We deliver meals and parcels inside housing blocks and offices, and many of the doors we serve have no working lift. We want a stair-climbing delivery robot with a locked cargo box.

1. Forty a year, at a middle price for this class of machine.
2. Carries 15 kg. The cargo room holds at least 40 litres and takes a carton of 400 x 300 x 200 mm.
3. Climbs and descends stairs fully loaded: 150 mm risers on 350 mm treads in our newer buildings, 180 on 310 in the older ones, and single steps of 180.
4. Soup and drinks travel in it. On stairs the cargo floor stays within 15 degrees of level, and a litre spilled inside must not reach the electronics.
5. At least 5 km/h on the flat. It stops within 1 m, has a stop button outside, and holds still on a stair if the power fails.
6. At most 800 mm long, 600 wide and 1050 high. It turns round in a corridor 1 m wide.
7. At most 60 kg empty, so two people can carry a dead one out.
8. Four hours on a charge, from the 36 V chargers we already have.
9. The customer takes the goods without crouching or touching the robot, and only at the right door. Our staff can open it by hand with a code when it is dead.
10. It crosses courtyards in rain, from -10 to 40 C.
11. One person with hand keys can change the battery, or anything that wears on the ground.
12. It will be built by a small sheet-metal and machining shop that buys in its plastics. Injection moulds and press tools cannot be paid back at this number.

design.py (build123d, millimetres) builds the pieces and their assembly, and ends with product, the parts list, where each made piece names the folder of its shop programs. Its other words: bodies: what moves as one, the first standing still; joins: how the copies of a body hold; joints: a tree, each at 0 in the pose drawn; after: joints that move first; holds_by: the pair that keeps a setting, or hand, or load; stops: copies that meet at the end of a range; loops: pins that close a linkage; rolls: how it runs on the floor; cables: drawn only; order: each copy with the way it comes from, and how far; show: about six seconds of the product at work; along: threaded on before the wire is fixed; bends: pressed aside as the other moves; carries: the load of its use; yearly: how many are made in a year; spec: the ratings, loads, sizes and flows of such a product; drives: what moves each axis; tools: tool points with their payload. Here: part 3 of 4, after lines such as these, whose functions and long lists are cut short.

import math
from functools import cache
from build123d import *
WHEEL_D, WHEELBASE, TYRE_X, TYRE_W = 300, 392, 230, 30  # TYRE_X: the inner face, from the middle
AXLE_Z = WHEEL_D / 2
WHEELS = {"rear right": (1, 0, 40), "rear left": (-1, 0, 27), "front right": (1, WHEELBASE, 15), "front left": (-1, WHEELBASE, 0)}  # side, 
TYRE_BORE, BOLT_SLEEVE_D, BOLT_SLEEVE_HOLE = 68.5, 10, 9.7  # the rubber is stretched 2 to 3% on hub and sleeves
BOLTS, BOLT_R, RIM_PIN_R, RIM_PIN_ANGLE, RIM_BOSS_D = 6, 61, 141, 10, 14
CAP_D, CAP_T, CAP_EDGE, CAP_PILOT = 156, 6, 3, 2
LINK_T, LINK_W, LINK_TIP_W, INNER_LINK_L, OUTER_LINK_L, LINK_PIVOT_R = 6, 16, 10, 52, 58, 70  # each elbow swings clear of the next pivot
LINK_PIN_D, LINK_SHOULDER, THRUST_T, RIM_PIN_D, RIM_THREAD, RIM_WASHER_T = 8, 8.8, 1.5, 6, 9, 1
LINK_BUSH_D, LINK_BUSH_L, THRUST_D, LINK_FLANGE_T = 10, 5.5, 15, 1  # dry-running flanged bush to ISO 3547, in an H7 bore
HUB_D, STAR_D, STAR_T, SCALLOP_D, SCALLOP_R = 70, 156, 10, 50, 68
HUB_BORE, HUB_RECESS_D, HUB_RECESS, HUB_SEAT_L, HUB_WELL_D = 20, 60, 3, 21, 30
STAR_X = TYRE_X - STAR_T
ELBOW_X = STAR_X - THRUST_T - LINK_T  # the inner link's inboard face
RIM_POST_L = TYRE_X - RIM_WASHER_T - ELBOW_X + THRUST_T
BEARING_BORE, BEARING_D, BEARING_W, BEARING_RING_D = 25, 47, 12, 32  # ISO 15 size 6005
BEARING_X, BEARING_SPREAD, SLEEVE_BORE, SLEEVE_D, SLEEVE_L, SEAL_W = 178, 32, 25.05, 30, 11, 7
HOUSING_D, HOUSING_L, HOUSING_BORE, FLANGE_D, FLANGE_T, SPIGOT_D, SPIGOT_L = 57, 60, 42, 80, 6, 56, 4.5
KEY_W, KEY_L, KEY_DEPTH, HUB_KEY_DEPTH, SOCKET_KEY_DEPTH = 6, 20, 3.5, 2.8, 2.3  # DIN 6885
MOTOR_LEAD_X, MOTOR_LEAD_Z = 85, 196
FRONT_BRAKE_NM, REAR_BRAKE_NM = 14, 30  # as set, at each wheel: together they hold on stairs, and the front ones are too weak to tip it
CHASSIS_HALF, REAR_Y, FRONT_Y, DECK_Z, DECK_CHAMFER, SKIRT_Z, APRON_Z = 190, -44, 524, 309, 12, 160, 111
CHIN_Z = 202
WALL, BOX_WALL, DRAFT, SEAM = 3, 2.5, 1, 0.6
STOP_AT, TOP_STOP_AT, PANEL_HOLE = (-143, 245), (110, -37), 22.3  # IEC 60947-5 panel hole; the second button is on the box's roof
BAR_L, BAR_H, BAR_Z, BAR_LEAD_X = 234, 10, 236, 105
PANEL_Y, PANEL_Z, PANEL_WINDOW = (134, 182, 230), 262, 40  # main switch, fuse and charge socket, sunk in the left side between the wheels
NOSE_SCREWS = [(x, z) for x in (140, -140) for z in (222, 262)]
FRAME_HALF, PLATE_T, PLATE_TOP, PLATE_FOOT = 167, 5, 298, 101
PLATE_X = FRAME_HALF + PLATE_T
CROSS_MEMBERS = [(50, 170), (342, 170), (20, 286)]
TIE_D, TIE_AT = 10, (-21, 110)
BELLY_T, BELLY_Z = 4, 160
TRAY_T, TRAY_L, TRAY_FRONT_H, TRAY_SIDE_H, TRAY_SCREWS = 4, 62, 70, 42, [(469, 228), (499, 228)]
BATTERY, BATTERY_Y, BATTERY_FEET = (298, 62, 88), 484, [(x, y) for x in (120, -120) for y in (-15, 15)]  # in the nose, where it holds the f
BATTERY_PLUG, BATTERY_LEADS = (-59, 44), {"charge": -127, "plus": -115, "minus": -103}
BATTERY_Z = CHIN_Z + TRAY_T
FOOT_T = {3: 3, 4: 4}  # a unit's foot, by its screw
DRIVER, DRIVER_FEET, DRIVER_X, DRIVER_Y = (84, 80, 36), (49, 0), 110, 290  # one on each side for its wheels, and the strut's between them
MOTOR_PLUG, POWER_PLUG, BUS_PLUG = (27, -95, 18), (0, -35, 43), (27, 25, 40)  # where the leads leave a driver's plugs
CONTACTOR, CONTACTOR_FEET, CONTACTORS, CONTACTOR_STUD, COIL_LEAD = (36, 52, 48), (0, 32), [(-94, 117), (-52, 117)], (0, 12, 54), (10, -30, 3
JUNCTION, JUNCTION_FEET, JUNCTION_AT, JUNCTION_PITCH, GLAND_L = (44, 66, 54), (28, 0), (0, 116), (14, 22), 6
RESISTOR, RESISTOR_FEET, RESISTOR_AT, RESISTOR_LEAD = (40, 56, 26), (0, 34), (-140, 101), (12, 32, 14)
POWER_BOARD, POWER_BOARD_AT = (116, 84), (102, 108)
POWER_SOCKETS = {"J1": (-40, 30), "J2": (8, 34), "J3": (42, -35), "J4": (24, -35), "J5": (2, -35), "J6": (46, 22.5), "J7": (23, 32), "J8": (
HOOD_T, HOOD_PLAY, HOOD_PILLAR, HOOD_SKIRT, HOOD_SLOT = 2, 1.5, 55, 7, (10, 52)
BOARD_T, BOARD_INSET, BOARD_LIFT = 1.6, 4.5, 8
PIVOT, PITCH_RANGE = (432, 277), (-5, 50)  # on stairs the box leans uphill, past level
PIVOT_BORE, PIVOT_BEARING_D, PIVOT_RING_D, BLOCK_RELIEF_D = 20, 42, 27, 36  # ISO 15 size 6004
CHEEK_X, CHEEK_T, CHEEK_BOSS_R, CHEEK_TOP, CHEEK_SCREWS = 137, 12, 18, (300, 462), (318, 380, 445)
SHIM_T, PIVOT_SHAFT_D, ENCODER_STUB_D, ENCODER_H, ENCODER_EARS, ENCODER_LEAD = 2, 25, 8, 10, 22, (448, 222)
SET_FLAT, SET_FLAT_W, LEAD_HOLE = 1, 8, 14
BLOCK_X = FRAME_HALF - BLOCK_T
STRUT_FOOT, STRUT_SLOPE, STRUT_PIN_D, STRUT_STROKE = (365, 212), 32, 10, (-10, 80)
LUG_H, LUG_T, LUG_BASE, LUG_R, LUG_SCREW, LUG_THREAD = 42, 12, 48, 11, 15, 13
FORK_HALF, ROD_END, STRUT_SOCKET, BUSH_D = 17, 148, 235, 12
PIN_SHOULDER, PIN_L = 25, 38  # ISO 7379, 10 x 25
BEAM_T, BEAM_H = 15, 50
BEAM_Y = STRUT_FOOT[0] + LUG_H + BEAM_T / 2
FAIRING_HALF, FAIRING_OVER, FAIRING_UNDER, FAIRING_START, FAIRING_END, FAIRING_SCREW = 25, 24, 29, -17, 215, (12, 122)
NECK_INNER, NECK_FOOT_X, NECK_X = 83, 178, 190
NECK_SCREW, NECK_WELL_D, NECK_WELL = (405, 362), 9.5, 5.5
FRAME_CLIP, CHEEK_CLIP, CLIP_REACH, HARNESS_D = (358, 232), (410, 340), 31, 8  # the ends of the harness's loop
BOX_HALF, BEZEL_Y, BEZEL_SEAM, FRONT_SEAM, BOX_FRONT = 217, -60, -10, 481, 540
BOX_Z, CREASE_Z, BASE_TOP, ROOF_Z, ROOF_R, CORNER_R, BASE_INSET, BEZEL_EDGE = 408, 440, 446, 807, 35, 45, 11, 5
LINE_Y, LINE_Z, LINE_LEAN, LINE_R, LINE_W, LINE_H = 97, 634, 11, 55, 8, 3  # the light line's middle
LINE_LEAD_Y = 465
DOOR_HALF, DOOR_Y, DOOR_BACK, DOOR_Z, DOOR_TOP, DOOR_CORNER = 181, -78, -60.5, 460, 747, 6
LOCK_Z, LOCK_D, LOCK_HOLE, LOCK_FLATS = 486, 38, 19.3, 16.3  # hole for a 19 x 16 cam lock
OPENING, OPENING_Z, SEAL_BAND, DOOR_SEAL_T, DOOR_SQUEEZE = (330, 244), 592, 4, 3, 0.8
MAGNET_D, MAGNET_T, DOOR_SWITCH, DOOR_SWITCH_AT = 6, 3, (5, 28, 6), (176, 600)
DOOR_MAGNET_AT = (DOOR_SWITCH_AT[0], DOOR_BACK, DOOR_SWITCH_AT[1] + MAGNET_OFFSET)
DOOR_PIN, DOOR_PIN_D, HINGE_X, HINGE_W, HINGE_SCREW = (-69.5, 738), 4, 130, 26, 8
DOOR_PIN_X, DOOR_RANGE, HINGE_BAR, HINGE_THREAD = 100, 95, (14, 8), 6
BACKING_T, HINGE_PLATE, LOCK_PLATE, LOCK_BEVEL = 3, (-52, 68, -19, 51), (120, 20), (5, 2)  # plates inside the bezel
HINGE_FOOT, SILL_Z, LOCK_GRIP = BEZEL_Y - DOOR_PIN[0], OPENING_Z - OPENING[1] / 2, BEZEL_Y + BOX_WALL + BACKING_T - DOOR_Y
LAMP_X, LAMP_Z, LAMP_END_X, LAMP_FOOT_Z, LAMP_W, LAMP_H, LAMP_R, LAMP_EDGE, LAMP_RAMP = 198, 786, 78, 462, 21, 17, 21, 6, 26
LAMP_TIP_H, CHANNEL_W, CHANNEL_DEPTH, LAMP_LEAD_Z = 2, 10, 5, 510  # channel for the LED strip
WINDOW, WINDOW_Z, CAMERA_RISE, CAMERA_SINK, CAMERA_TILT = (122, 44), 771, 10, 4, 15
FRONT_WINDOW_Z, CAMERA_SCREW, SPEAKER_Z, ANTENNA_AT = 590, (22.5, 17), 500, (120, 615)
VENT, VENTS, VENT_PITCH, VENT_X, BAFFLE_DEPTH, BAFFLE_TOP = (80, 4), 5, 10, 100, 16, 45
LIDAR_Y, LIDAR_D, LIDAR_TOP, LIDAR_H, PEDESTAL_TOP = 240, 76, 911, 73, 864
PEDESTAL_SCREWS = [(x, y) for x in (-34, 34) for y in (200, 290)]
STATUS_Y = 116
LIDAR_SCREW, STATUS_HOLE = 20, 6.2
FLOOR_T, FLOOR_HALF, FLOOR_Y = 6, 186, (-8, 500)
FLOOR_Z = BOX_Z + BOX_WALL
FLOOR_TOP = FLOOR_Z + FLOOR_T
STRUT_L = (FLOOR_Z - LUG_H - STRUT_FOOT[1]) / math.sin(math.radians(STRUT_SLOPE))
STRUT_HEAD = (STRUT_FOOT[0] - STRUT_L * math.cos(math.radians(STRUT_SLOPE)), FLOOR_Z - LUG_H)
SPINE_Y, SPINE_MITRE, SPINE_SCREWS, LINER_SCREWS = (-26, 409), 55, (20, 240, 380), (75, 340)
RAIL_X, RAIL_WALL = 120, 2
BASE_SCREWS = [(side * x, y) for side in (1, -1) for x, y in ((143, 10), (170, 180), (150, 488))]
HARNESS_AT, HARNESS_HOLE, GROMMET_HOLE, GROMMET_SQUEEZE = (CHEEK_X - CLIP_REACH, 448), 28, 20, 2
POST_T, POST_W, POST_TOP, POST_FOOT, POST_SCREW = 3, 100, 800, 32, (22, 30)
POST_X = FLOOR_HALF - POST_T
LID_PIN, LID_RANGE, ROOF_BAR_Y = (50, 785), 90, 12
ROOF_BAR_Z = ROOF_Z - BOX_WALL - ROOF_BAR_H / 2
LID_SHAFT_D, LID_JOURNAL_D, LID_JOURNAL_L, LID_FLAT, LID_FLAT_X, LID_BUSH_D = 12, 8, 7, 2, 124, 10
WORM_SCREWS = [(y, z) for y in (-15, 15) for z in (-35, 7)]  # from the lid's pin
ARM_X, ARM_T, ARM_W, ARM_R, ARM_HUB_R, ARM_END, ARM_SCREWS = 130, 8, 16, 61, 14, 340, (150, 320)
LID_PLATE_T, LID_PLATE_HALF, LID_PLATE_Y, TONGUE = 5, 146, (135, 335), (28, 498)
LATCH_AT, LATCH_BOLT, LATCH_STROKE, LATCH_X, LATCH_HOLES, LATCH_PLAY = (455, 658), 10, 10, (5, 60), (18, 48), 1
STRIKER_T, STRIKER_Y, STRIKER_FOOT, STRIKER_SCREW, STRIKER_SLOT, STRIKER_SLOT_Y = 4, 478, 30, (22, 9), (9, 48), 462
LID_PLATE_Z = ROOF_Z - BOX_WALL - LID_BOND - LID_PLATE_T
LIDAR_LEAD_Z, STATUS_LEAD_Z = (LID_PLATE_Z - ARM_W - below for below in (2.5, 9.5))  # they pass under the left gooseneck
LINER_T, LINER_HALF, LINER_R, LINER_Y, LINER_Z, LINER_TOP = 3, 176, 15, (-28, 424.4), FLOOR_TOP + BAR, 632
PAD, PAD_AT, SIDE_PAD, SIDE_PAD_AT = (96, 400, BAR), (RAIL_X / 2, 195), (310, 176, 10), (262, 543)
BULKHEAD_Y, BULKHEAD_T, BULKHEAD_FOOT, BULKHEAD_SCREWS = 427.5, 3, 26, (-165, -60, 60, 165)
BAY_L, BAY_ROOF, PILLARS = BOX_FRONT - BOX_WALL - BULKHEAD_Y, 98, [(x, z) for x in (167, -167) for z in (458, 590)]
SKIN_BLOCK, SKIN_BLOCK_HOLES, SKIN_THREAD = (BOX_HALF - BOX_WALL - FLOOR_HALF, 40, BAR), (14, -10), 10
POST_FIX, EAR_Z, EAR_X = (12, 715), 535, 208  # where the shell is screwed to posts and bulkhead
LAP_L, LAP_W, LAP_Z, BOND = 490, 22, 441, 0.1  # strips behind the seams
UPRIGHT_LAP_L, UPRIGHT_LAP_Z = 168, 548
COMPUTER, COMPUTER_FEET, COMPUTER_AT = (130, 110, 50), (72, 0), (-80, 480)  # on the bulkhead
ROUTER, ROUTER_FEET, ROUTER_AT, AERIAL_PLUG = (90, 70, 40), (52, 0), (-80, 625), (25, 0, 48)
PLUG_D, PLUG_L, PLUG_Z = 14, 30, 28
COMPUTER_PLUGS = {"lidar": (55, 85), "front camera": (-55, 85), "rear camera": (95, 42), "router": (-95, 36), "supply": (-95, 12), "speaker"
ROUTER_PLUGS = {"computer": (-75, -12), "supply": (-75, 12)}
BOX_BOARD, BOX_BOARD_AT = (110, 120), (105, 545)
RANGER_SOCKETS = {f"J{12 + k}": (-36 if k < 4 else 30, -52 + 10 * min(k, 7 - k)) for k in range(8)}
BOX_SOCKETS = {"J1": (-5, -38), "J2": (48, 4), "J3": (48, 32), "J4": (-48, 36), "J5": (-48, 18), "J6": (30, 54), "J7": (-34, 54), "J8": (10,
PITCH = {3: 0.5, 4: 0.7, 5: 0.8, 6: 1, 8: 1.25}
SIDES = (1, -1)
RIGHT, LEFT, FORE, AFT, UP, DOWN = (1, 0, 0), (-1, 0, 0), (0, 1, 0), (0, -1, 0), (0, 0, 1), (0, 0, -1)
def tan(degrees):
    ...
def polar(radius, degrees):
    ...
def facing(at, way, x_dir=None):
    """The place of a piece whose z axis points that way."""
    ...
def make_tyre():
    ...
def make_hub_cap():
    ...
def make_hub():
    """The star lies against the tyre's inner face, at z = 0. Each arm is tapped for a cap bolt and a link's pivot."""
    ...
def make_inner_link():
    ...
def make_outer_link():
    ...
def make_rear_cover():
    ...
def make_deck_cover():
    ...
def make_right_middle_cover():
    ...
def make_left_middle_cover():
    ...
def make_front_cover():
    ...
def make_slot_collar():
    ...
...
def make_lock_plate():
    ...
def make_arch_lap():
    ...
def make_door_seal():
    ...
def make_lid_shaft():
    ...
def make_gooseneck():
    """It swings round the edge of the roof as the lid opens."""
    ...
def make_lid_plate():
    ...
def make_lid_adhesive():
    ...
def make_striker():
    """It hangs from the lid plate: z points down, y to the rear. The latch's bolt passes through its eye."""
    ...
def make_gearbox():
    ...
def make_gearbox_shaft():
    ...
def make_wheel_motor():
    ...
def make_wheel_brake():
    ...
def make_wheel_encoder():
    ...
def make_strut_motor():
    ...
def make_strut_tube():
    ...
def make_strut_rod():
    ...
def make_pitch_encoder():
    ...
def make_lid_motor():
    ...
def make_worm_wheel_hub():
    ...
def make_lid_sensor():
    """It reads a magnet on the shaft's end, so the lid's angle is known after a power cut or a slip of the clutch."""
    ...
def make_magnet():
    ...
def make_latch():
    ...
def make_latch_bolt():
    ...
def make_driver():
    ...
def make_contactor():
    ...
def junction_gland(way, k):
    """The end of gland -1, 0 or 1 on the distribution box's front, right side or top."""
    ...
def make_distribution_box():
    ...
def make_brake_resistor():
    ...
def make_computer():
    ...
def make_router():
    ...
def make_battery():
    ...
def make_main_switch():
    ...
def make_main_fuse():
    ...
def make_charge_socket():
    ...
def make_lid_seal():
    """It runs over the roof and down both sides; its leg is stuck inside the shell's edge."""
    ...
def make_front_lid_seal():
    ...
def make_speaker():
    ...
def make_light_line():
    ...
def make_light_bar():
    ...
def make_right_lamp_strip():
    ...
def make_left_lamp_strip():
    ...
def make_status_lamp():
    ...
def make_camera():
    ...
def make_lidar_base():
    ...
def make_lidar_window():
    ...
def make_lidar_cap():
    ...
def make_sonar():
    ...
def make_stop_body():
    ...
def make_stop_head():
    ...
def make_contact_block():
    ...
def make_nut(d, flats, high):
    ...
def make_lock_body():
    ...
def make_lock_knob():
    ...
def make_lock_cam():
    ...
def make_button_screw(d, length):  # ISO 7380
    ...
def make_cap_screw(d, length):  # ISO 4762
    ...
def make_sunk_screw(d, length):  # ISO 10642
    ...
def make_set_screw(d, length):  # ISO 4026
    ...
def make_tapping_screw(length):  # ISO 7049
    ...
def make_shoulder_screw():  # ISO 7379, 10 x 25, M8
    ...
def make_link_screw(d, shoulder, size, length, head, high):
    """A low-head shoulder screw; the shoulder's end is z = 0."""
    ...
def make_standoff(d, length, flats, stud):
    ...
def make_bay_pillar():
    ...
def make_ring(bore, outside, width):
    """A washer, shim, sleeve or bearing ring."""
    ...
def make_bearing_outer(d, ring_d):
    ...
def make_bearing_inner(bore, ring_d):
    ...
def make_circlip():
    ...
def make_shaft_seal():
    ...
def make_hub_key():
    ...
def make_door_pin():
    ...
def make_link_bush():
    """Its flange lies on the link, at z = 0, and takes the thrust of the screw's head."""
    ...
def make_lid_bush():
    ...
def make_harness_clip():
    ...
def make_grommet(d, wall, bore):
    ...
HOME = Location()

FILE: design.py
def on_wheels(x):
    """On each wheel, turning with it, x from the middle; z points outward."""
    return [facing((side * x, y, AXLE_Z), (side, 0, 0), (0, *polar(1, angle))) for side, y, angle in WHEELS.values()]


def on_axles(x):
    return [facing((side * x, y, AXLE_Z), (side, 0, 0), UP) for side, y, _ in WHEELS.values()]


def link_joints():
    """Pivot, elbow and rim pin of one pair of links, seen from the right."""
    pivot, pin = Vector(LINK_PIVOT_R, 0), Vector(polar(RIM_PIN_R, RIM_PIN_ANGLE))
    span = (pin - pivot).length
    fold = math.degrees(math.acos((INNER_LINK_L ** 2 + span ** 2 - OUTER_LINK_L ** 2) / (2 * INNER_LINK_L * span)))
    return pivot, pivot + (pin - pivot).normalized().rotate(Axis.Z, fold) * INNER_LINK_L, pin


def round_wheels(spot, x, outward=1, toward=Vector()):
    """Six places on each wheel; the left wheels mirror the right ones."""
    places = []
    for side, y, angle in WHEELS.values():
        for k in range(BOLTS):
            at, way = (v.rotate(Axis.Z, angle + 360 * k / BOLTS) for v in (spot, toward - spot))
            places.append(facing((side * x, y + at.X, AXLE_Z + at.Y), (side * outward, 0, 0), (0, way.X, way.Y)))
    return places


def both_sides(x, spots, outward=1):
    """First all on the right, then all on the left; y is up."""
    return [facing((side * x, y, z), (side * outward, 0, 0), (0, side * outward, 0)) for side in SIDES for y, z in spots]


def side_plates(x, thickness, spot=(0, 0)):
    return [facing((start, *spot), RIGHT, FORE) for start in (x, -x - thickness)]


def at_height(z, spots, way=UP):
    return [facing((x, y, z), way, RIGHT) for x, y in spots]


def on_bulkhead(gap, spots):
    return [facing((x, BULKHEAD_Y + gap, z), FORE, LEFT) for x, z in spots]


def behind_bulkhead(spots):
    return [facing((x, BULKHEAD_Y - BULKHEAD_T, z), AFT) for x, z in spots]


BOLT = Vector(BOLT_R, 0)
LINK_PIVOT, ELBOW, RIM_PIN = link_joints()

SKIN_BLOCKS = [(POST_FIX[0] - SKIN_BLOCK_HOLES[1], POST_FIX[1]), (BULKHEAD_Y - BULKHEAD_T - SKIN_BLOCK[1] / 2, EAR_Z)]
STRUT_WAY = (0, *polar(1, -STRUT_SLOPE))
STRUT = facing((0, *STRUT_HEAD), STRUT_WAY, RIGHT)
STOP = facing((STOP_AT[0], REAR_Y, STOP_AT[1]), AFT, RIGHT)
ROOF_WAY = (0, *polar(1, 90 + DRAFT))  # the bezel's roof slopes by its draft
TOP_STOP = facing((*TOP_STOP_AT, ROOF_Z + (TOP_STOP_AT[1] - BEZEL_SEAM) * tan(DRAFT)), ROOF_WAY, RIGHT)
SWITCH, FUSE, CHARGE = (facing((-PLATE_X, y, PANEL_Z), LEFT, FORE) for y in PANEL_Y)
LOCK = facing((0, DOOR_Y, LOCK_Z), AFT, RIGHT)
HOODS = [Pos(0, BEZEL_Y, WINDOW_Z), Pos(0, BOX_FRONT, FRONT_WINDOW_Z) * Rot(0, 0, 180)]
LIDAR = Pos(0, LIDAR_Y, LIDAR_TOP - LIDAR_H)
LID_DRIVE = facing((POST_X, *LID_PIN), RIGHT, FORE)
LID_SENSOR = facing((-FLOOR_HALF, *LID_PIN), LEFT, AFT)
ENCODER = facing((PLATE_X, *PIVOT), RIGHT, FORE)
LIDAR_SCREWS = [(u * LIDAR_SCREW, v * LIDAR_SCREW) for u in SIDES for v in SIDES]
FRAME_SCREWS = CROSS_MEMBERS + BEAM_SCREWS + [(PIVOT[0] + u, PIVOT[1] + v) for u, v in BLOCK_SCREWS]
BOARD_FEET = at_height(BELLY_Z, board_holes(POWER_BOARD, POWER_BOARD_AT)) + on_bulkhead(0, board_holes(BOX_BOARD, BOX_BOARD_AT))


def put(piece, places, shift=HOME):
    return [place * shift * piece for place in places]


if __name__ == "__main__":
    m3x6, m3x8, m4x8, m5x8, m5x10, m6x16 = (make_button_screw(*size) for size in ((3, 6), (3, 8), (4, 8), (5, 8), (5, 10), (6, 16)))
    bearings = [place * Pos(0, 0, k * BEARING_SPREAD) for place in on_axles(BEARING_X) for k in range(2)]
    assembly = Compound(children=[
        *put(make_side_plate(), side_plates(FRAME_HALF, PLATE_T)),  # Side plate
        *put(make_cross_member(), [Pos(0, *spot) for spot in CROSS_MEMBERS]),  # Cross member
        Pos(0, *TIE_AT) * make_tie_bar(),  # Tie bar-1
        Pos(0, BEAM_Y, STRUT_FOOT[1]) * make_strut_beam(),  # Strut beam-1
        *put(m6x16, both_sides(PLATE_X, FRAME_SCREWS)),  # Frame screw
        *put(make_cap_screw(5, 16), both_sides(PLATE_X, [TIE_AT])),  # Tie bar screw
        Pos(0, 0, BELLY_Z - BELLY_T) * make_belly_plate(),  # Belly plate-1
        *put(m6x16, at_height(BELLY_Z - BELLY_T, BELLY_SCREWS, DOWN)),  # Belly screw

        *put(make_gearbox(), on_axles(FRAME_HALF)),  # Wheel gearbox
        *put(make_wheel_motor(), on_axles(FRAME_HALF)),  # Wheel motor
        *put(make_wheel_brake(), on_axles(FRAME_HALF)),  # Wheel brake
        *put(make_wheel_encoder(), on_axles(FRAME_HALF)),  # Wheel encoder
        *put(make_gearbox_shaft(), on_wheels(FRAME_HALF)),  # Gearbox shaft
        *put(make_wheel_housing(), on_axles(PLATE_X)),  # Wheel housing
        *put(make_cap_screw(5, 20), [place * Pos(*spot) for place in on_axles(PLATE_X + FLANGE_T) for spot in GEAR_SCREWS]),  # Gearbox screw
        *put(make_axle(), on_wheels(BEARING_X)),  # Axle
        *put(make_bearing_outer(BEARING_D, BEARING_RING_D), bearings),  # Bearing outer ring
        *put(make_bearing_inner(BEARING_BORE, BEARING_RING_D), bearings),  # Bearing inner ring
        *put(make_ring(BEARING_BORE + 0.2, SLEEVE_D, BEARING_SPREAD - BEARING_W), on_wheels(BEARING_X + BEARING_W)),  # Bearing spacer
        *put(make_circlip(), on_axles(PLATE_X + HOUSING_GROOVE + 0.05)),  # Circlip
        *put(make_shaft_seal(), on_axles(PLATE_X + HOUSING_L - SEAL_W)),  # Shaft seal
        *put(make_running_sleeve(), on_wheels(BEARING_X + BEARING_SPREAD + BEARING_W)),  # Running sleeve
        *put(make_hub_key(), on_wheels(BEARING_X + KEY_Z), Pos(HUB_BORE / 2 - KEY_DEPTH, 0, 0) * Rot(0, 90, 0)),  # Hub key
        *put(make_hub(), on_wheels(TYRE_X)),  # Hub
        *put(make_ring(9, 28, 3), on_wheels(TYRE_X + HUB_RECESS + HUB_SEAT_L)),  # Axle washer
        *put(make_button_screw(8, 16), on_wheels(TYRE_X + HUB_RECESS + HUB_SEAT_L + 3)),  # Axle screw
        *put(make_tyre(), [facing((side * (TYRE_X + TYRE_W / 2), y, AXLE_Z), RIGHT, (0, *polar(1, angle))) for side, y, angle in WHEELS.values()]),  # Tyre
        *put(make_hub_cap(), on_wheels(TYRE_X + TYRE_W)),  # Hub cap
        *put(make_sunk_screw(6, 45), round_wheels(BOLT, TYRE_X + TYRE_W + CAP_T)),  # Cap bolt
        *put(make_ring(LINK_PIN_D + 0.2, THRUST_D, THRUST_T), round_wheels(LINK_PIVOT, STAR_X, -1) + round_wheels(ELBOW, ELBOW_X, -1)),  # Thrust washer
        *put(make_link_bush(), round_wheels(LINK_PIVOT, ELBOW_X, -1) + round_wheels(ELBOW, ELBOW_X - THRUST_T - LINK_T, -1)),  # Link bush
        *put(make_inner_link(), round_wheels(LINK_PIVOT, STAR_X - THRUST_T, -1, ELBOW)),  # Inner link
        *put(make_link_screw(LINK_PIN_D, LINK_SHOULDER, 6, STAR_T - 1, 12, 3), round_wheels(LINK_PIVOT, STAR_X, -1)),  # Pivot screw
        *put(make_outer_link(), round_wheels(ELBOW, ELBOW_X - THRUST_T, -1, RIM_PIN)),  # Outer link
        *put(make_link_screw(LINK_PIN_D, LINK_SHOULDER, 6, LINK_T, 12, 3), round_wheels(ELBOW, ELBOW_X, -1)),  # Elbow screw
        *put(make_standoff(5, RIM_POST_L, 8, LINK_T), round_wheels(RIM_PIN, ELBOW_X - THRUST_T)),  # Rim post
        *put(make_link_screw(RIM_PIN_D, TYRE_W, 5, RIM_THREAD, 10, 2), round_wheels(RIM_PIN, TYRE_X)),  # Rim screw
        *put(make_ring(5.3, 10, RIM_WASHER_T), round_wheels(RIM_PIN, TYRE_X, -1)),  # Rim washer
        *put(make_ring(6.4, BOLT_SLEEVE_D, TYRE_W), round_wheels(BOLT, TYRE_X)),  # Bolt sleeve

        HOME * make_battery_tray(),  # Battery tray-1
        *put(m5x10, both_sides(PLATE_X, TRAY_SCREWS)),  # Tray screw
        Pos(0, BATTERY_Y, BATTERY_Z) * make_battery(),  # Battery-1
        *put(make_sunk_screw(5, 10), at_height(CHIN_Z, BATTERY_SCREWS, DOWN)),  # Battery screw
        *put(make_driver(), at_height(BELLY_Z, DRIVERS)),  # Motor driver
        *put(make_contactor(), at_height(BELLY_Z, CONTACTORS)),  # Contactor
        Pos(*JUNCTION_AT, BELLY_Z) * make_distribution_box(),  # Distribution box-1
        Pos(*RESISTOR_AT, BELLY_Z) * make_brake_resistor(),  # Brake resistor-1
        *put(m4x8, at_height(BELLY_Z + FOOT_T[4], UNIT_SCREWS)),  # Unit screw
        Pos(*POWER_BOARD_AT, BELLY_Z + BOARD_LIFT) * make_power_board(),  # Power board-1
        *put(make_standoff(3, BOARD_LIFT, 5.5, 3), BOARD_FEET),  # Board standoff
        *put(make_standoff(3, HOOD_PILLAR, 5.5, 6), BOARD_FEET[:4], Pos(0, 0, BOARD_LIFT + BOARD_T)),  # Hood pillar
        Pos(*POWER_BOARD_AT, BELLY_Z + BOARD_LIFT + BOARD_T) * make_board_hood(),  # Board hood-1
        *put(m3x6, [foot * Pos(0, 0, HOOD_PILLAR + HOOD_T) for foot in BOARD_FEET[:4]] + BOARD_FEET[4:], Pos(0, 0, BOARD_LIFT + BOARD_T)),  # Board screw

        HOME * make_rear_cover(),  # Rear cover-1
        HOME * make_deck_cover(),  # Deck cover-1
        HOME * make_slot_collar(),  # Slot collar-1
        HOME * make_right_middle_cover(),  # Right middle cover-1
        HOME * make_left_middle_cover(),  # Left middle cover-1
        HOME * make_front_cover(),  # Front cover-1
        *put(make_standoff(4, CHASSIS_HALF - WALL - PLATE_X, 7, 5), both_sides(PLATE_X, STANDOFFS)),  # Cover standoff
        *put(m4x8, both_sides(CHASSIS_HALF, STANDOFFS)),  # Cover screw
        *put(make_button_screw(4, 6), [facing((x, FRONT_Y, z), FORE) for x, z in NOSE_SCREWS]),  # Nose screw
        facing((0, REAR_Y, BAR_Z), AFT, RIGHT) * make_light_bar(),  # Light bar-1
        *put(make_stop_body(), [STOP, TOP_STOP]),  # Stop button body
        *put(make_stop_head(), [STOP, TOP_STOP]),  # Stop button head
        *put(make_contact_block(), [STOP, TOP_STOP * Rot(0, 0, 90)]),  # Stop button contacts
        SWITCH * make_main_switch(),  # Main switch-1
        FUSE * make_main_fuse(),  # Main fuse-1
        CHARGE * make_charge_socket(),  # Charge socket-1
        *put(make_nut(22, 27, 5), [STOP * Pos(0, 0, -WALL)] + [place * Pos(0, 0, -PLATE_T) for place in (SWITCH, FUSE, CHARGE)] + [TOP_STOP * Pos(0, 0, -BOX_WALL)], Pos(0, 0, -5)),  # Panel nut

        *put(make_pivot_block(), both_sides(FRAME_HALF, [PIVOT], -1)),  # Pivot block
        *put(make_bearing_outer(PIVOT_BEARING_D, PIVOT_RING_D), both_sides(BLOCK_X, [PIVOT])),  # Pivot bearing outer ring
        *put(make_bearing_inner(PIVOT_BORE, PIVOT_RING_D), both_sides(BLOCK_X, [PIVOT])),  # Pivot bearing inner ring
        facing((0, *PIVOT), RIGHT, FORE) * make_pivot_shaft(),  # Pivot shaft-1
        *put(make_cheek(), side_plates(CHEEK_X, CHEEK_T)),  # Cheek
        *put(make_ring(PIVOT_BORE + 0.1, 28, SHIM_T), both_sides(CHEEK_X + CHEEK_T, [PIVOT])),  # Pivot shim
        *put(make_set_screw(6, 8), [facing((side * (CHEEK_X + CHEEK_T / 2), PIVOT[0] + PIVOT_BORE / 2 - SET_FLAT + 8, PIVOT[1]), FORE) for side in SIDES]),  # Cheek set screw
        ENCODER * make_pitch_encoder(),  # Pitch encoder-1
        ENCODER * make_ring(ENCODER_STUB_D + 0.04, 14, ENCODER_H - 1),  # Pitch encoder hub-1
        *put(m3x6, [facing((PLATE_X + 2, *ear), RIGHT) for ear in ENCODER_SCREWS]),  # Encoder screw
        facing((FRAME_HALF, *ENCODER_LEAD), RIGHT) * make_grommet(LEAD_HOLE, PLATE_T, 8),  # Small grommet-1
        *put(make_strut_lug(), [facing((0, *STRUT_FOOT), RIGHT, DOWN), facing((0, *STRUT_HEAD), RIGHT, FORE)]),  # Strut lug
        *put(make_ring(STRUT_PIN_D, BUSH_D + 0.05, LUG_T - 2), [facing((1 - LUG_T / 2, *pin), RIGHT) for pin in (STRUT_FOOT, STRUT_HEAD)]),  # Lug bush
        *put(make_cap_screw(6, 25), [facing((0, y + BEAM_T / 2, z), FORE) for y, z in BEAM_SCREWS]),  # Foot lug screw
        *put(make_sunk_screw(6, 35), at_height(LINER_Z, HEAD_LUG_SCREWS)),  # Head lug screw
        STRUT * make_strut_motor(),  # Strut motor-1
        STRUT * make_strut_tube(),  # Strut tube-1
        STRUT * make_strut_rod(),  # Strut rod-1
        *put(make_shoulder_screw(), [facing((-FORK_HALF, *pin), LEFT) for pin in (STRUT_FOOT, STRUT_HEAD)]),  # Strut pin
        STRUT * make_strut_fairing(),  # Strut fairing-1
        *put(m4x8, [STRUT * facing((side * FAIRING_SCREW[0], -FAIRING_OVER, FAIRING_SCREW[1]), AFT) for side in SIDES]),  # Fairing screw
        HOME * make_right_neck_shroud(),  # Right neck shroud-1
        HOME * make_left_neck_shroud(),  # Left neck shroud-1
        *put(make_cap_screw(5, 45), both_sides(NECK_X - NECK_WELL, [NECK_SCREW])),  # Neck screw
        *put(make_harness_clip(), [facing((FRAME_HALF, *FRAME_CLIP), LEFT, FORE), facing((CHEEK_X, *CHEEK_CLIP), LEFT, UP)]),  # Harness clip

        Pos(0, 0, FLOOR_Z) * make_floor_plate(),  # Floor plate-1
        Pos(0, 0, FLOOR_TOP) * make_spine(),  # Spine-1
        *put(m6x16, at_height(FLOOR_TOP, CHEEK_FEET)),  # Cheek screw
        *put(make_sunk_screw(5, 16), at_height(FLOOR_Z, FLOOR_SCREWS, DOWN)),  # Floor screw
        *put(m5x8, at_height(FLOOR_TOP + POST_T, POST_SCREWS) + at_height(FLOOR_TOP + BULKHEAD_T, BULKHEAD_FEET)),  # Foot screw
        *put(make_floor_rail(), [Pos(side * RAIL_X, 0, FLOOR_TOP) for side in SIDES]),  # Floor rail
        Pos(*HARNESS_AT, FLOOR_Z) * make_grommet(GROMMET_HOLE, FLOOR_T, HARNESS_D),  # Grommet-1
        *put(make_post(), [facing((side * FLOOR_HALF, LID_PIN[0], FLOOR_TOP), UP, (side, 0, 0)) for side in SIDES]),  # Post
        Pos(0, ROOF_BAR_Y, ROOF_BAR_Z) * make_roof_bar(),  # Roof bar-1
        *put(m6x16, both_sides(FLOOR_HALF, [(ROOF_BAR_Y, ROOF_BAR_Z)])),  # Roof bar screw
        Pos(0, BULKHEAD_Y, FLOOR_TOP) * make_bulkhead(),  # Bulkhead-1
        *put(make_computer(), on_bulkhead(0, [COMPUTER_AT])),  # Computer
        *put(make_router(), on_bulkhead(0, [ROUTER_AT])),  # Router
        *put(m3x6, on_bulkhead(FOOT_T[3], BAY_SCREWS)),  # Bay screw
        *put(make_box_board(), on_bulkhead(BOARD_LIFT, [BOX_BOARD_AT])),  # Box board
        HOME * make_liner(),  # Liner-1
        HOME * make_liner_end(),  # Liner end-1
        *put(make_ledge(), [facing((0, 0, LINER_TOP + LINER_T / 2), (0, 0, side), (side, 0, 0)) for side in SIDES]),  # Ledge
        *put(m5x10, at_height(LINER_Z + LINER_T, [(0, y) for y in LINER_SCREWS])),  # Liner screw
        *put(make_floor_insulation(), at_height(FLOOR_TOP, [(side * PAD_AT[0], PAD_AT[1]) for side in SIDES])),  # Floor insulation
        *put(make_side_insulation(), both_sides(LINER_HALF, [SIDE_PAD_AT])),  # Side insulation

        HOME * make_box_base(),  # Box base-1
        *put(m5x8, at_height(BOX_Z, BASE_SCREWS, DOWN)),  # Base screw
        HOME * make_box_shell(),  # Box shell-1
        *put(make_skin_block(), [facing((side * FLOOR_HALF, *spot), (0, 0, side), (side, 0, 0)) for spot in SKIN_BLOCKS for side in SIDES]),  # Skin block
        *put(m5x10, both_sides(POST_X, [POST_FIX], -1) + on_bulkhead(0, EAR_SCREWS)),  # Shell screw
        HOME * make_front_wall(),  # Front wall-1
        *put(make_vent_baffle(), [Pos(side * VENT_X, BOX_FRONT - BOX_WALL, SPEAKER_Z) for side in SIDES]),  # Vent baffle
        *put(make_upright_lap(), both_sides(BOX_HALF - 2 * BOX_WALL, [(FRONT_SEAM, UPRIGHT_LAP_Z)])),  # Upright lap
        *put(make_bay_pillar(), on_bulkhead(0, PILLARS)),  # Bay pillar
        *put(m4x8, behind_bulkhead(PILLARS) + on_bulkhead(BAY_L + BOX_WALL, PILLARS)),  # Pillar screw
        HOME * make_bezel(),  # Bezel-1
        *put(make_side_lap(), both_sides(BOX_HALF - 2 * BOX_WALL, [(BOX_FRONT - CORNER_R - LAP_L / 2, LAP_Z + LAP_W / 2)])),  # Side lap
        Pos(0, BEZEL_SEAM, 0) * make_arch_lap(),  # Arch lap-1
        HOME * make_light_line(),  # Light line-1
        HOME * make_right_lamp_lens(),  # Right lamp lens-1
        HOME * make_left_lamp_lens(),  # Left lamp lens-1
        HOME * make_right_lamp_strip(),  # Right LED strip-1
        HOME * make_left_lamp_strip(),  # Left LED strip-1
        *put(make_sonar(), [facing(*seat) for seat in sonar_seats()]),  # Range sensor
        *put(make_camera_hood(), HOODS),  # Camera hood
        *put(make_camera(), HOODS, CAMERA_SEAT),  # Depth camera
        *put(m3x8, [hood * CAMERA_SEAT * facing((side * CAMERA_SCREW[0], CAMERA_SCREW[1], -13), DOWN) for hood in HOODS for side in SIDES]),  # Camera screw
        facing((0, BOX_FRONT - BOX_WALL, SPEAKER_Z), AFT) * make_speaker(),  # Speaker-1
        *put(flat_pad(60, 20, 2), [facing((side * ANTENNA_AT[0], BOX_FRONT - BOX_WALL, ANTENNA_AT[1]), AFT, RIGHT) for side in SIDES]),  # Antenna

        HOME * make_door(),  # Door-1
        facing((0, BEZEL_Y, OPENING_Z), AFT, RIGHT) * make_door_seal(),  # Door seal-1
        *put(make_door_hinge(), [Pos(side * HINGE_X, *DOOR_PIN) for side in SIDES]),  # Door hinge
        *put(make_door_pin(), both_sides(DOOR_PIN_X, [DOOR_PIN])),  # Door pin
        *put(make_hinge_plate(), [facing((side * HINGE_X, BEZEL_Y + BOX_WALL + BACKING_T / 2, DOOR_PIN[1]), (0, -side, 0), (side, 0, 0)) for side in SIDES]),  # Hinge plate
        *put(make_button_screw(4, 10), [facing((x, BEZEL_Y + BOX_WALL + BACKING_T, z), FORE) for x, z in bezel_holes()[:4]]),  # Hinge screw
        facing((0, BEZEL_Y + BOX_WALL, SILL_Z), FORE, LEFT) * make_lock_plate(),  # Lock plate-1
        facing((DOOR_SWITCH_AT[0], BEZEL_Y + BOX_WALL, DOOR_SWITCH_AT[1]), FORE, LEFT) * flat_pad(*DOOR_SWITCH, 1),  # Door switch-1
        facing(DOOR_MAGNET_AT, AFT) * make_magnet(),  # Door magnet-1
        LOCK * make_lock_body(),  # Lock barrel-1
        LOCK * Pos(0, 0, -WALL - 3) * make_nut(19, 22, 3),  # Lock nut-1
        LOCK * make_lock_knob(),  # Lock knob-1
        LOCK * make_lock_cam(),  # Lock cam-1

        LID_DRIVE * make_lid_motor(),  # Lid motor-1
        LID_DRIVE * make_worm_wheel_hub(),  # Lid motor output-1
        *put(m4x8, [LID_DRIVE * Pos(*spot, POST_T) for spot in WORM_SCREWS]),  # Lid motor screw
        *put(make_lid_bush(), both_sides(POST_X, [LID_PIN], -1)),  # Lid bush
        facing((0, *LID_PIN), RIGHT, UP) * make_lid_shaft(),  # Lid shaft-1
        LID_SENSOR * make_lid_sensor(),  # Lid encoder-1
        facing((-LID_SHOULDER - LID_JOURNAL_L, *LID_PIN), LEFT) * make_magnet(),  # Lid encoder magnet-1
        *put(m4x8, [LID_SENSOR * place for place in at_height(-POST_T, SENSOR_SCREWS, DOWN)]),  # Lid encoder screw
        *put(make_gooseneck(), side_plates(ARM_X, ARM_T, LID_PIN)),  # Gooseneck
        *put(make_set_screw(5, 8), at_height(LID_PIN[1] + LID_SHAFT_D / 2 - LID_FLAT + 8, [(side * (ARM_X + ARM_T / 2), LID_PIN[0]) for side in SIDES])),  # Gooseneck set screw
        Pos(0, 0, LID_PLATE_Z) * make_lid_plate(),  # Lid plate-1
        Pos(0, 0, LID_PLATE_Z + LID_PLATE_T) * make_lid_adhesive(),  # Lid adhesive-1
        *put(make_button_screw(4, 20), at_height(LID_PLATE_Z - ARM_W, LID_SCREWS, DOWN)),  # Lid plate screw
        facing((STRIKER_T / 2, STRIKER_Y, LID_PLATE_Z), DOWN, RIGHT) * make_striker(),  # Striker-1
        *put(m4x8, at_height(LID_PLATE_Z - STRIKER_T, STRIKER_SCREWS, DOWN)),  # Striker screw
        Pos(0, *LATCH_AT) * make_latch(),  # Latch-1
        Pos(0, *LATCH_AT) * make_latch_bolt(),  # Latch bolt-1
        *put(m4x8, behind_bulkhead(LATCH_SCREWS)),  # Latch screw
        HOME * make_lid(),  # Lid-1
        HOME * make_lid_seal(),  # Lid seal-1
        HOME * make_front_lid_seal(),  # Front lid seal-1
        Pos(0, LIDAR_Y, ROOF_Z - BOX_WALL) * make_grommet(GROMMET_HOLE + GROMMET_SQUEEZE, BOX_WALL, 5),  # Lid grommet-1
        HOME * make_pedestal(),  # Pedestal-1

        *put(make_tapping_screw(13), at_height(ROOF_Z - BOX_WALL, PEDESTAL_SCREWS, DOWN)),  # Pedestal screw
        LIDAR * make_lidar_base(),  # Lidar base-1
        LIDAR * make_lidar_window(),  # Lidar window-1
        LIDAR * make_lidar_cap(),  # Lidar cap-1
        *put(m3x8, [LIDAR * place for place in at_height(-4, LIDAR_SCREWS, DOWN)]),  # Lidar screw
        Pos(0, STATUS_Y, ROOF_Z) * make_status_lamp(),  # Status lamp-1
    ])


# ================================================================ cables
def cable(d, finish, *route):
    """A route is corner points, with a body's name before those that it carries. Corners are rounded to 3.6 diameters."""
    corners, body = [], None
    for item in route:
        if isinstance(item, str):
            body = item
        else:
            corners.append((body, Vector(item)))
    through = [[*corners[0], (corners[1][1] - corners[0][1]).normalized()]]
    for (_, before), (body, at), (_, after) in zip(corners, corners[1:], corners[2:]):
        come, go = (at - before).normalized(), (after - at).normalized()
        reach = 3.6 * d * max(tan(come.get_angle(go) / 2), 0.3)
        through += [[body, at - come * reach, come], [body, at + go * reach, go]]
    through.append([*corners[-1], (corners[-1][1] - corners[-2][1]).normalized()])
    return {"d": d, "finish": f"{finish} rubber", "through": through}


def battery(lead):
    return BATTERY_LEADS[lead], BATTERY_Y + BATTERY_PLUG[0], BATTERY_Z + BATTERY_PLUG[1]


def on_belly(at, point, side=1):
    x, y, z = point
    return at[0] + side * x, at[1] + y, BELLY_Z + z


def drop(end, height):
    """Down from that height to a lead's end."""
    return (*end[:2], height), end


def contactor(number, stud, height):
    return drop(on_belly(CONTACTORS[number], (0, stud * CONTACTOR_STUD[1], CONTACTOR_STUD[2])), height)


def junction(way, k):
    return on_belly(JUNCTION_AT, junction_gland(way, k))


def power_board(socket, height):
    return drop(on_belly(POWER_BOARD_AT, (*POWER_SOCKETS[socket], BOARD_LIFT + BOARD_T)), height)


def box_board(socket, y):
    u, v = BOX_SOCKETS[socket]
    x, z = BOX_BOARD_AT[0] - u, BOX_BOARD_AT[1] + v
    return (x, y, z), (x, BULKHEAD_Y + BOARD_LIFT + BOARD_T, z)


def bay_plug(at, size, plug, reach):
    """Straight into a plug on the side or the top of a unit on the bulkhead."""
    u, v = plug
    end = Vector(at[0] - u, BULKHEAD_Y + PLUG_Z, at[1] + v)
    return end + Vector((-u, 0, 0) if abs(u) > size[0] / 2 else UP).normalized() * reach, end


def computer(plug, reach=20):
    return bay_plug(COMPUTER_AT, COMPUTER, COMPUTER_PLUGS[plug], reach)


def router(plug, reach):
    return bay_plug(ROUTER_AT, ROUTER, ROUTER_PLUGS[plug], reach)


def spot(place, *point):
    return (place * Pos(*point)).position


def panel_stud(place, side):
    return spot(place, 5 * side, 0, -68), spot(place, 5 * side, 0, -47)


def motor_lead(side, axle):
    x, y, z = on_belly((side * DRIVER_X, DRIVER_Y), MOTOR_PLUG, -side if axle else side)
    return cable(8, "orange", "chassis", (x, y, z), (x, y - 31, z), (x, y - 31, 242), *drop((side * MOTOR_LEAD_X, axle, MOTOR_LEAD_Z), 242))


def driver_feed(k):
    start, end = junction(FORE, k), on_belly((k * DRIVER_X, DRIVER_Y), POWER_PLUG)
    return cable(7, "black", "chassis", start, *[(x, 215, z) for x, _, z in (start, end) if k], end)


def coil_lead(number, socket, y):
    x, _, z = start = on_belly(CONTACTORS[number], COIL_LEAD)
    over, end = power_board(socket, z)
    return cable(3, "black", "chassis", start, (x, y, z), (over[0], y, z), over, end)


def sonar_cable(number, at, way):
    side, lane = (1 if at[0] > 0 else -1), 472 + 4 * min(number, 7 - number)
    back, turn = (Vector(at) - Vector(way) * depth for depth in (14, 23.5))
    if way[1] < 0:
        route = [(side * 196, turn.Y, turn.Z), (side * 196, turn.Y, lane), (side * 192, 490, lane)]
    elif way[1] > 0:
        route = [(turn.X, turn.Y, lane)]
    else:
        route = [(turn.X, turn.Y, lane), (side * 192, 490, lane)]
    return cable(2.5, "grey", "box", back, turn, *route, *box_board(list(RANGER_SOCKETS)[number], 490))


def under_ledge(x, start, z, end):
    """Forward between liner and shell, out of the customer's reach."""
    return (x, start, z), (x, end, z)


def gooseneck_way(x):
    """Tied along the outside of the left gooseneck as far as the lid's shaft."""
    return [(x, 122, LIDAR_LEAD_Z), (x, 106, 727), (x, 50, 714), (x, 50, 768)]


# Supply rails:
#   36 V pack, 20 Ah, 60 A peak > 50 A fuse > main switch > two contactors in series > distribution box, in 6 mm2 wire; the return goes from that box to the pack.
#   Distribution box > each driver, in 2 x 2.5 mm2. All drives at their rating take 38 A; the drivers' input limits add up to 48 A.
#   36 V, 2.3 A from behind the main switch > the box's third pole > power board J1 (5 A fuse); it stays on when the contactors open, and feeds the computer (26 W with cameras and speaker).
#   Power board J8 charges the drivers' capacitors through 22 ohm, and the contactors close at 90% of the pack's voltage.
#   12 V converter, 5 A, loaded with 3.9 A: lidar, router, lamps, latch, and behind the stop buttons the contactors' coils and the lid motor.
#   5 V converter, 2 A, loaded with 0.3 A: rangers, encoders and stop loops. Power board J2 > neck harness (all rails, CAN and both stop loops) > box board J1.
# Loads and inputs:
#   right wheel motors: driver 1; strut motor: driver 2; left wheel motors: driver 3. Each channel bears 20 A (the motors' peak is 17 A)
#   and has a brake output; one hybrid cable a motor carries phases, brake, Hall sensors and encoder. J6 gives the drivers CAN and their enable line.
#   brake resistor: the second channel of driver 2 switches it on above 43 V. Going down stairs returns 160 W.
#   stop buttons: the NC contacts of the lower one (J4) and the upper one (box board J20) are in series in two loops, each with its own contactor (J5, J9) and input, and either loop cuts the lid's bridge. The drivers slow the wheels at 0.3 g;
#   after 0.8 s the contactors open and the brakes close. Their mirror contacts must read open before the next start.
#   light bar: power board J3. Pitch encoder: power board J7. Charge socket: the pack's charge port.
#   box board: computer J2 (36 V, 12 V and CAN), router J3, lid motor and its encoder J4, lamps J5 and J6, light line J7, lid encoder J8, door switch J9, status lamp J10,
#   latch and its bolt switch J11, rangers J12 to J19, upper stop button J20. Its inertial sensor levels the box, and with the pitch encoder it eases the rear drives from 43 degrees nose up and keeps all drives off a flight until the box leans uphill.
#   computer: lidar (Ethernet and 12 V), both depth cameras (USB), router (Ethernet), speaker. Router: two antennas.
# Plugs: on each board, two leads have the same plug only where they may change places without harm
#   power board: supply XT30, harness Micro-Fit 12, drive bus JST VH 2; JST XH with 2 ways for the light bar, 3 the encoder, 4 the contactors, 5 the stop button, 6 the drivers.
#   box board: harness Micro-Fit 12, computer Micro-Fit 6, door switch JST PH 3, stop button JST PH 4; JST XH with 2 ways for lamps and router, 3 the encoder, 4 the rangers, 5 the latch, 6 the lid motor.
# Two clamps hold the neck's loop. The ties of the other leads, the 150 of slack in those to the belly plate, and the small plugs on the boards are left out
cables = [
    cable(5, "red", "chassis", battery("plus"), (BATTERY_LEADS["plus"], 380, 250), *panel_stud(FUSE, 1)),
    cable(5, "red", "chassis", *panel_stud(FUSE, -1)[::-1], *panel_stud(SWITCH, 1)),
    cable(5, "red", "chassis", panel_stud(SWITCH, -1)[1], *contactor(0, 1, PANEL_Z)),
    cable(5, "red", "chassis", *contactor(0, -1, 234)[::-1], *contactor(1, -1, 234)),
    cable(5, "red", "chassis", *contactor(1, 1, 242)[::-1], *drop(junction(UP, 1), 242)),
    cable(5, "black", "chassis", battery("minus"), (BATTERY_LEADS["minus"], 400, 250), (-60, 330, 260), (-45, 150, 266), *drop(junction(UP, 0), 266)),
    cable(3, "red", "chassis", *panel_stud(SWITCH, -1)[::-1], (-104, 94, 255), *drop(junction(UP, -1), 255)),
    cable(6, "black", "chassis", battery("charge"), (BATTERY_LEADS["charge"], 380, 250), spot(CHARGE, 0, 0, -52), spot(CHARGE, 0, 0, -28)),
    *[driver_feed(k) for k in (1, 0, -1)],
    *[cable(d, "black", "chassis", junction(RIGHT, k), *power_board(socket, BELLY_Z + POWER_PLUG[2])) for d, k, socket in ((4, 1, "J1"), (3, -1, "J8"))],
    coil_lead(0, "J5", 44),
    coil_lead(1, "J9", 50),
    cable(5, "yellow", "chassis", spot(STOP, 0, 0, -47), (STOP_AT[0], 26, STOP_AT[1]), (-108, 26, 212), (126, 26, 212), *power_board("J4", 212)),
    cable(3, "black", "chassis", (BAR_LEAD_X, REAR_Y + WALL, BAR_Z), (BAR_LEAD_X, -22, BAR_Z), (144, 15, 200), *power_board("J3", 200)),
    cable(3, "grey", "chassis", *power_board("J6", 200)[::-1], (148, DRIVER_Y + BUS_PLUG[1], 200), on_belly(DRIVERS[0], BUS_PLUG)),
    *[cable(3, "grey", "chassis", on_belly(DRIVERS[k], BUS_PLUG, -1), on_belly(DRIVERS[k + 1], BUS_PLUG)) for k in range(2)],
    *[motor_lead(side, y) for side, y, _ in WHEELS.values()],
    cable(5, "white", "chassis", on_belly(DRIVERS[1], MOTOR_PLUG, -1), (-MOTOR_PLUG[0], 152, 178), (-128, 152, 174), on_belly(RESISTOR_AT, RESISTOR_LEAD)),
    cable(6, "black", "strut", spot(STRUT, 0, -26, STRUT_SOCKET), spot(STRUT, 0, -52, STRUT_SOCKET), (0, 396, 288), "chassis", (42, 396, 262), (42, 340, 226), (42, 170, 226), (MOTOR_PLUG[0], 170, 178), on_belly(DRIVERS[1], MOTOR_PLUG)),
    cable(3, "grey", "chassis", spot(ENCODER, 0, -22, 5), (177, 446, 244), (179, *ENCODER_LEAD), (146, *ENCODER_LEAD), (146, 440, 245), (150, 300, 245), (125, 200, 204), *power_board("J7", 204)),
    cable(HARNESS_D, "black", "chassis", *power_board("J2", 215)[::-1], (110, 190, 215), (110, 250, FRAME_CLIP[1]), *[(FRAME_HALF - CLIP_REACH, y, FRAME_CLIP[1]) for y in (320, 394)], (62, 400, 280),
          "box", *[(HARNESS_AT[0], CHEEK_CLIP[0], z) for z in (318, 360)], (*HARNESS_AT, 393), (*HARNESS_AT, 443), (110, 507, 453), *box_board("J1", 507)),
    cable(5, "black", "box", *box_board("J2", 476)[::-1], *computer("supply", 34)),
    cable(4, "black", "box", *box_board("J3", 470)[::-1], *router("supply", 45)),
    cable(5, "blue", "box", *computer("router")[::-1], *router("computer", 40)),
    *[cable(2, "black", "box", *[(ROUTER_AT[0] + side * AERIAL_PLUG[0], y, ROUTER_AT[1]) for y in (BULKHEAD_Y + AERIAL_PLUG[2], 488)], (side * ANTENNA_AT[0], 505, ANTENNA_AT[1]),
            (side * ANTENNA_AT[0], BOX_FRONT - BOX_WALL - 2, ANTENNA_AT[1])) for side in SIDES],
    cable(3, "black", "box", (0, BOX_FRONT - BOX_WALL - 15, SPEAKER_Z), (0, 504, SPEAKER_Z), (35, 494, 468), *computer("speaker")),
    cable(4, "black", "box", spot(HOODS[0] * CAMERA_SEAT, 40, 28, 0), spot(HOODS[0] * CAMERA_SEAT, 40, 46, 0), (-203, -12, 755), (-203, 111, 745), *under_ledge(-203, 111, 575, 455), *computer("rear camera", 28)),
    cable(4, "black", "box", spot(HOODS[1] * CAMERA_SEAT, 40, 28, 0), spot(HOODS[1] * CAMERA_SEAT, 40, 45, 0), *computer("front camera")),
    cable(5, "black", "lid", spot(LIDAR, 0, 0, -10), (0, LIDAR_Y, LIDAR_LEAD_Z), (-143, 175, LIDAR_LEAD_Z), *gooseneck_way(-143), "box", (-172, 72, 768), (-172, 122, 745), (-203, 126, 700), *under_ledge(-203, 126, 602, 455), *computer("lidar", 37)),
    cable(2, "black", "lid", (0, STATUS_Y, ROOF_Z - 6), (0, STATUS_Y, STATUS_LEAD_Z), (-149, 170, STATUS_LEAD_Z), *gooseneck_way(-149), "box", (-166, 62, 760), (-166, 128, 736), (-208, 131, 680), *under_ledge(-208, 131, 566, 485), *box_board("J10", 485)),
    cable(3, "grey", "box", spot(LID_SENSOR, -20, 0, 4), spot(LID_SENSOR, -34, 0, 4), (-199, 118, 680), *under_ledge(-199, 118, 614, 482), *box_board("J8", 482)),
    cable(5, "black", "box", spot(LID_DRIVE, 20, -80, -17), (166, 120, 705), (203, 120, 705), *under_ledge(203, 120, 578, 465), *box_board("J4", 465)),
    cable(2.5, "white", "box", *[(DOOR_SWITCH_AT[0], BEZEL_Y + 5.5, DOOR_SWITCH_AT[1] - below) for below in (DOOR_SWITCH[1] / 2, 32)], *under_ledge(203, -40, 560, 472), *box_board("J9", 472)),
    cable(4, "yellow", "box", *[spot(TOP_STOP, 0, 0, -depth) for depth in (47, 67)], (209, -36, 740), (209, -36, 680), (209, 113, 680), *under_ledge(209, 113, 569, 479), *box_board("J20", 479)),
    cable(3, "black", "box", (LAMP_X, BEZEL_Y, LAMP_LEAD_Z), (LAMP_X, 465, LAMP_LEAD_Z), *box_board("J5", 465)),
    cable(3, "black", "box", (-LAMP_X, BEZEL_Y, LAMP_LEAD_Z), (-LAMP_X, 495, LAMP_LEAD_Z), *box_board("J6", 495)),
    cable(3, "black", "box", (BOX_HALF, LINE_LEAD_Y, LINE_Z), (139, LINE_LEAD_Y, LINE_Z), *box_board("J7", LINE_LEAD_Y)),
    cable(3, "black", "box", (LATCH_X[1], *LATCH_AT), (121, *LATCH_AT), *box_board("J11", LATCH_AT[0])),
    *[sonar_cable(number, *seat) for number, seat in enumerate(sonar_seats())],
]


# ================================================================ product
def made(material, finish, *names):
    return {name: {"folder": name.lower().replace(" ", "_"), "material": material, "finish": finish} for name in names}


def standard(part, *names):
    return {name: {"bought": part, "finish": "stainless steel"} for name in names}


def unit(name, material, finish, grams, *threads):
    return {"bought": name, "material": material, "finish": finish, "grams": grams, **({"threads": list(threads)} if threads else {})}


def thread(d, start, end, male=False, pitch=None):
    return {"male": male, "d": d, "pitch": pitch or PITCH[d], "from": start, "to": end}


def some(name, first, last):
    return [f"{name}-{k}" for k in range(first, last + 1)]


def share(name, number, count):
    """The copies that belong to the wheel or side of that number."""
    return some(name, count * (number - 1) + 1, count * number)


def one(*names, number=1):
    return [f"{name}-{number}" for name in names]


def step(copies, way=None, travel=60):
    copies = [copies] if isinstance(copies, str) else copies
    return {"put": copies, "from": way, "travel": travel} if way else {"put": copies}


def led_in(copies, *moves):
    """Several straight moves (direction, length), from its place outward."""
    return {**step(copies), "path": [tuple(Vector(way) * length) for way, length in moves]}


def group(name, way, travel, *steps):
    return [{"group": name, "steps": list(steps)}, step(f"@{name}", way, travel)]


ALUMINIUM, SHEET_ALUMINIUM, WHITE, BLACK = "aluminium 6061-T6", "aluminium 5052-H32", "#f1f1ee plastic", "black anodised"
GEARMOTOR = f"brushless planetary gear motor 36 V 250 W, 28:1, 107 rpm, 20 N m, with encoder and a spring brake with hand release, adjustable from {FRONT_BRAKE_NM} to {REAR_BRAKE_NM} N m"
CYLINDER = "electric ball screw linear actuator, brushless 36 V 150 W, 1600 N, 2400 N peak, 6000 N static, 50 mm/s, stroke 90, with brake and encoder"
WORM_MOTOR = "worm gear motor 12 V 10 W, 5 rpm, 7 N m, self-locking, slip clutch 12 N m, hollow shaft 12 with flat, encoder"
ANGLE_SENSOR = "absolute magnetic kit encoder 5 V, 14 bit, bore 8"
LID_ENCODER = "absolute on-axis magnetic encoder 5 V, 12 bit, with its magnet"
LIDAR_UNIT = "360 degree lidar, 32 lines, 12 V 14 W, with moulded-in lead"
STOP_BUTTON = "emergency stop button 22 mm, low 40 mm head, twist release, 2 NC"
SOLENOID = "solenoid bolt 12 V 4 W, sprung out, stroke 10, with bolt switch"
EDGE_SEAL = "soft hollow EPDM foam edge seal 4.5 x 4.2 on a self-adhesive carrier"
CAM_LOCK = "three-dial combination cam lock 19 x 16, cam 30"

pieces = {
    **made("rubber NR", "#26262a rubber", "Tyre"),  # 90 Shore A, about 20 MPa: a laden wheel sinks 14, and the edge of a step dents it 45
    **made(ALUMINIUM, BLACK, "Hub", "Hub cap", "Wheel housing", "Side plate", "Cross member", "Strut beam", "Pivot block", "Cheek", "Strut lug"),
    **made(ALUMINIUM, "aluminium", "Tie bar", "Floor plate", "Spine", "Floor rail", "Roof bar", "Gooseneck", "Lid plate", "Skin block", "Door hinge", "Hinge plate", "Lock plate"),
    **made("aluminium 7075-T6", BLACK, "Inner link", "Outer link"),
    **made(SHEET_ALUMINIUM, BLACK, "Belly plate", "Battery tray"),
    **made(SHEET_ALUMINIUM, "aluminium", "Post", "Bulkhead", "Striker"),
    **made("alloy steel 42CrMo4", "blackened steel", "Axle"),
    **made("stainless steel 303", "stainless steel", "Running sleeve", "Pivot shaft", "Lid shaft"),
    **made("PA12", WHITE, "Rear cover", "Front cover", "Right neck shroud", "Left neck shroud", "Strut fairing", "Door", "Pedestal", "Camera hood", "Board hood", "Vent baffle"),
    **made("ASA", WHITE, "Deck cover", "Slot collar", "Right middle cover", "Left middle cover", "Box base", "Box shell", "Front wall", "Bezel", "Lid", "Side lap", "Upright lap", "Arch lap"),
    **made("ABS", "light grey plastic", "Liner", "Liner end", "Ledge"),
    **made("PC", "#ff9a1c plastic", "Right lamp lens", "Left lamp lens"),
    **made("foam", "light grey rubber", "Floor insulation", "Side insulation"),
    **made("foam", "light grey rubber", "Door seal"),  # soft semi-closed EPDM, 0.015 MPa at a quarter squeezed: 40 N at the lock shuts the door
    **made("FR4", "green plastic", "Power board", "Box board"),

    "Wheel gearbox": unit(GEARMOTOR, "steel", "steel", 850, *[thread(5, (*at, 0), (*at, -12)) for at in GEAR_SCREWS]),
    "Wheel motor": unit(GEARMOTOR, "aluminium", BLACK, 750),
    "Wheel brake": unit(GEARMOTOR, "steel", "steel", 280),
    "Wheel encoder": unit(GEARMOTOR, "PA6", "black plastic", 25),
    "Gearbox shaft": unit(GEARMOTOR, "steel", "steel", 85),
    "Strut motor": unit(CYLINDER, "aluminium", BLACK, 600, thread(8, (PIN_SHOULDER - FORK_HALF, 0, 0), (PIN_L - FORK_HALF, 0, 0))),
    "Strut tube": unit(CYLINDER, "aluminium", BLACK, 520, *[thread(4, (side * FAIRING_SCREW[0], -21, FAIRING_SCREW[1]), (side * FAIRING_SCREW[0], -13, FAIRING_SCREW[1])) for side in SIDES]),
    "Strut rod": unit(CYLINDER, "stainless steel", "chrome", 330, thread(8, (PIN_SHOULDER - FORK_HALF, 0, STRUT_L), (PIN_L - FORK_HALF, 0, STRUT_L))),
    "Lid motor": unit(WORM_MOTOR, "zinc", "zinc alloy", 400, *[thread(4, (*at, 0), (*at, -7)) for at in WORM_SCREWS]),
    "Lid motor output": unit(WORM_MOTOR, "steel", "steel", 50),
    "Latch": unit(SOLENOID, "zinc steel", "zinc steel", 130, *[thread(4, (x, BULKHEAD_Y - LATCH_AT[0], 0), (x, BULKHEAD_Y - LATCH_AT[0] + 7, 0)) for x in LATCH_HOLES]),
    "Latch bolt": unit(SOLENOID, "stainless steel", "stainless steel", 18),
    "Lid seal": unit(f"{EDGE_SEAL}, 1450 long", "foam", "light grey rubber", 20),
    "Front lid seal": unit(f"{EDGE_SEAL}, 510 long", "foam", "light grey rubber", 7),
    "Lid adhesive": unit("two-part elastic polyurethane adhesive, 40 Shore A, 70 ml", "rubber", "black rubber", 85),
    "Pitch encoder": unit(ANGLE_SENSOR, "PA6", "black plastic", 14),
    "Pitch encoder hub": unit(ANGLE_SENSOR, "acetal", "grey plastic", 2),
    "Lid encoder": unit(LID_ENCODER, "PA6", "black plastic", 12, *[thread(4, (*at, 0), (*at, 7)) for at in SENSOR_SCREWS]),
    "Lid encoder magnet": unit(LID_ENCODER, "steel", "steel", 0.6),
    "Door switch": unit("sealed reed switch 5 V, normally open, with lead", "ABS", "white plastic", 2),
    "Door magnet": {"bought": "MAGNET 6x3"},
    "Battery": unit("potted lithium-ion battery pack 36 V 20 Ah, 60 A peak, IP67, with protection board, thermistor and fused charge port", "ABS", "#20242c plastic", 3800,  # 10 x 4 cells of size 21700
                    *[thread(5, (*at, 0), (*at, 8)) for at in BATTERY_FEET]),
    "Motor driver": unit("dual brushless motor driver 36 V, 2 x 20 A, CAN, enable input, brake outputs, IP65, with its plugs", "aluminium", BLACK, 450),
    "Distribution box": unit("sealed three-pole distribution box 60 V 80 A, with bus bars and eight glands", "PA6", "grey plastic", 160),
    "Brake resistor": unit("aluminium-housed brake resistor 8 ohm, 100 W, 250 W for a minute, IP65", "aluminium", "aluminium", 130),
    "Main fuse": unit("sealed push-to-reset thermal fuse 58 V 50 A, 22 mm", "PA6", "black plastic", 45, thread(22, (0, 0, -13), (0, 0, 0), True, 1.5)),
    "Contactor": unit("sealed DC contactor 60 V 80 A, coil 12 V 2 W, with mirror contact", "PA6", "black plastic", 170),
    "Main switch": unit("rotary battery switch 48 V 60 A, 22 mm", "PA6", "black plastic", 60, thread(22, (0, 0, -13), (0, 0, 0), True, 1.5)),
    "Charge socket": unit("capped two-pole charge socket 48 V 10 A, 22 mm", "PA6", "black plastic", 25, thread(22, (0, 0, -13), (0, 0, 0), True, 1.5)),
    "Stop button body": unit(STOP_BUTTON, "PA6", "light grey plastic", 14, thread(22, (0, 0, -13), (0, 0, 0), True, 1.5)),
    "Stop button head": unit(STOP_BUTTON, "PA6", "#e0201c plastic", 18),
    "Stop button contacts": unit(STOP_BUTTON, "PA6", "grey plastic", 28),
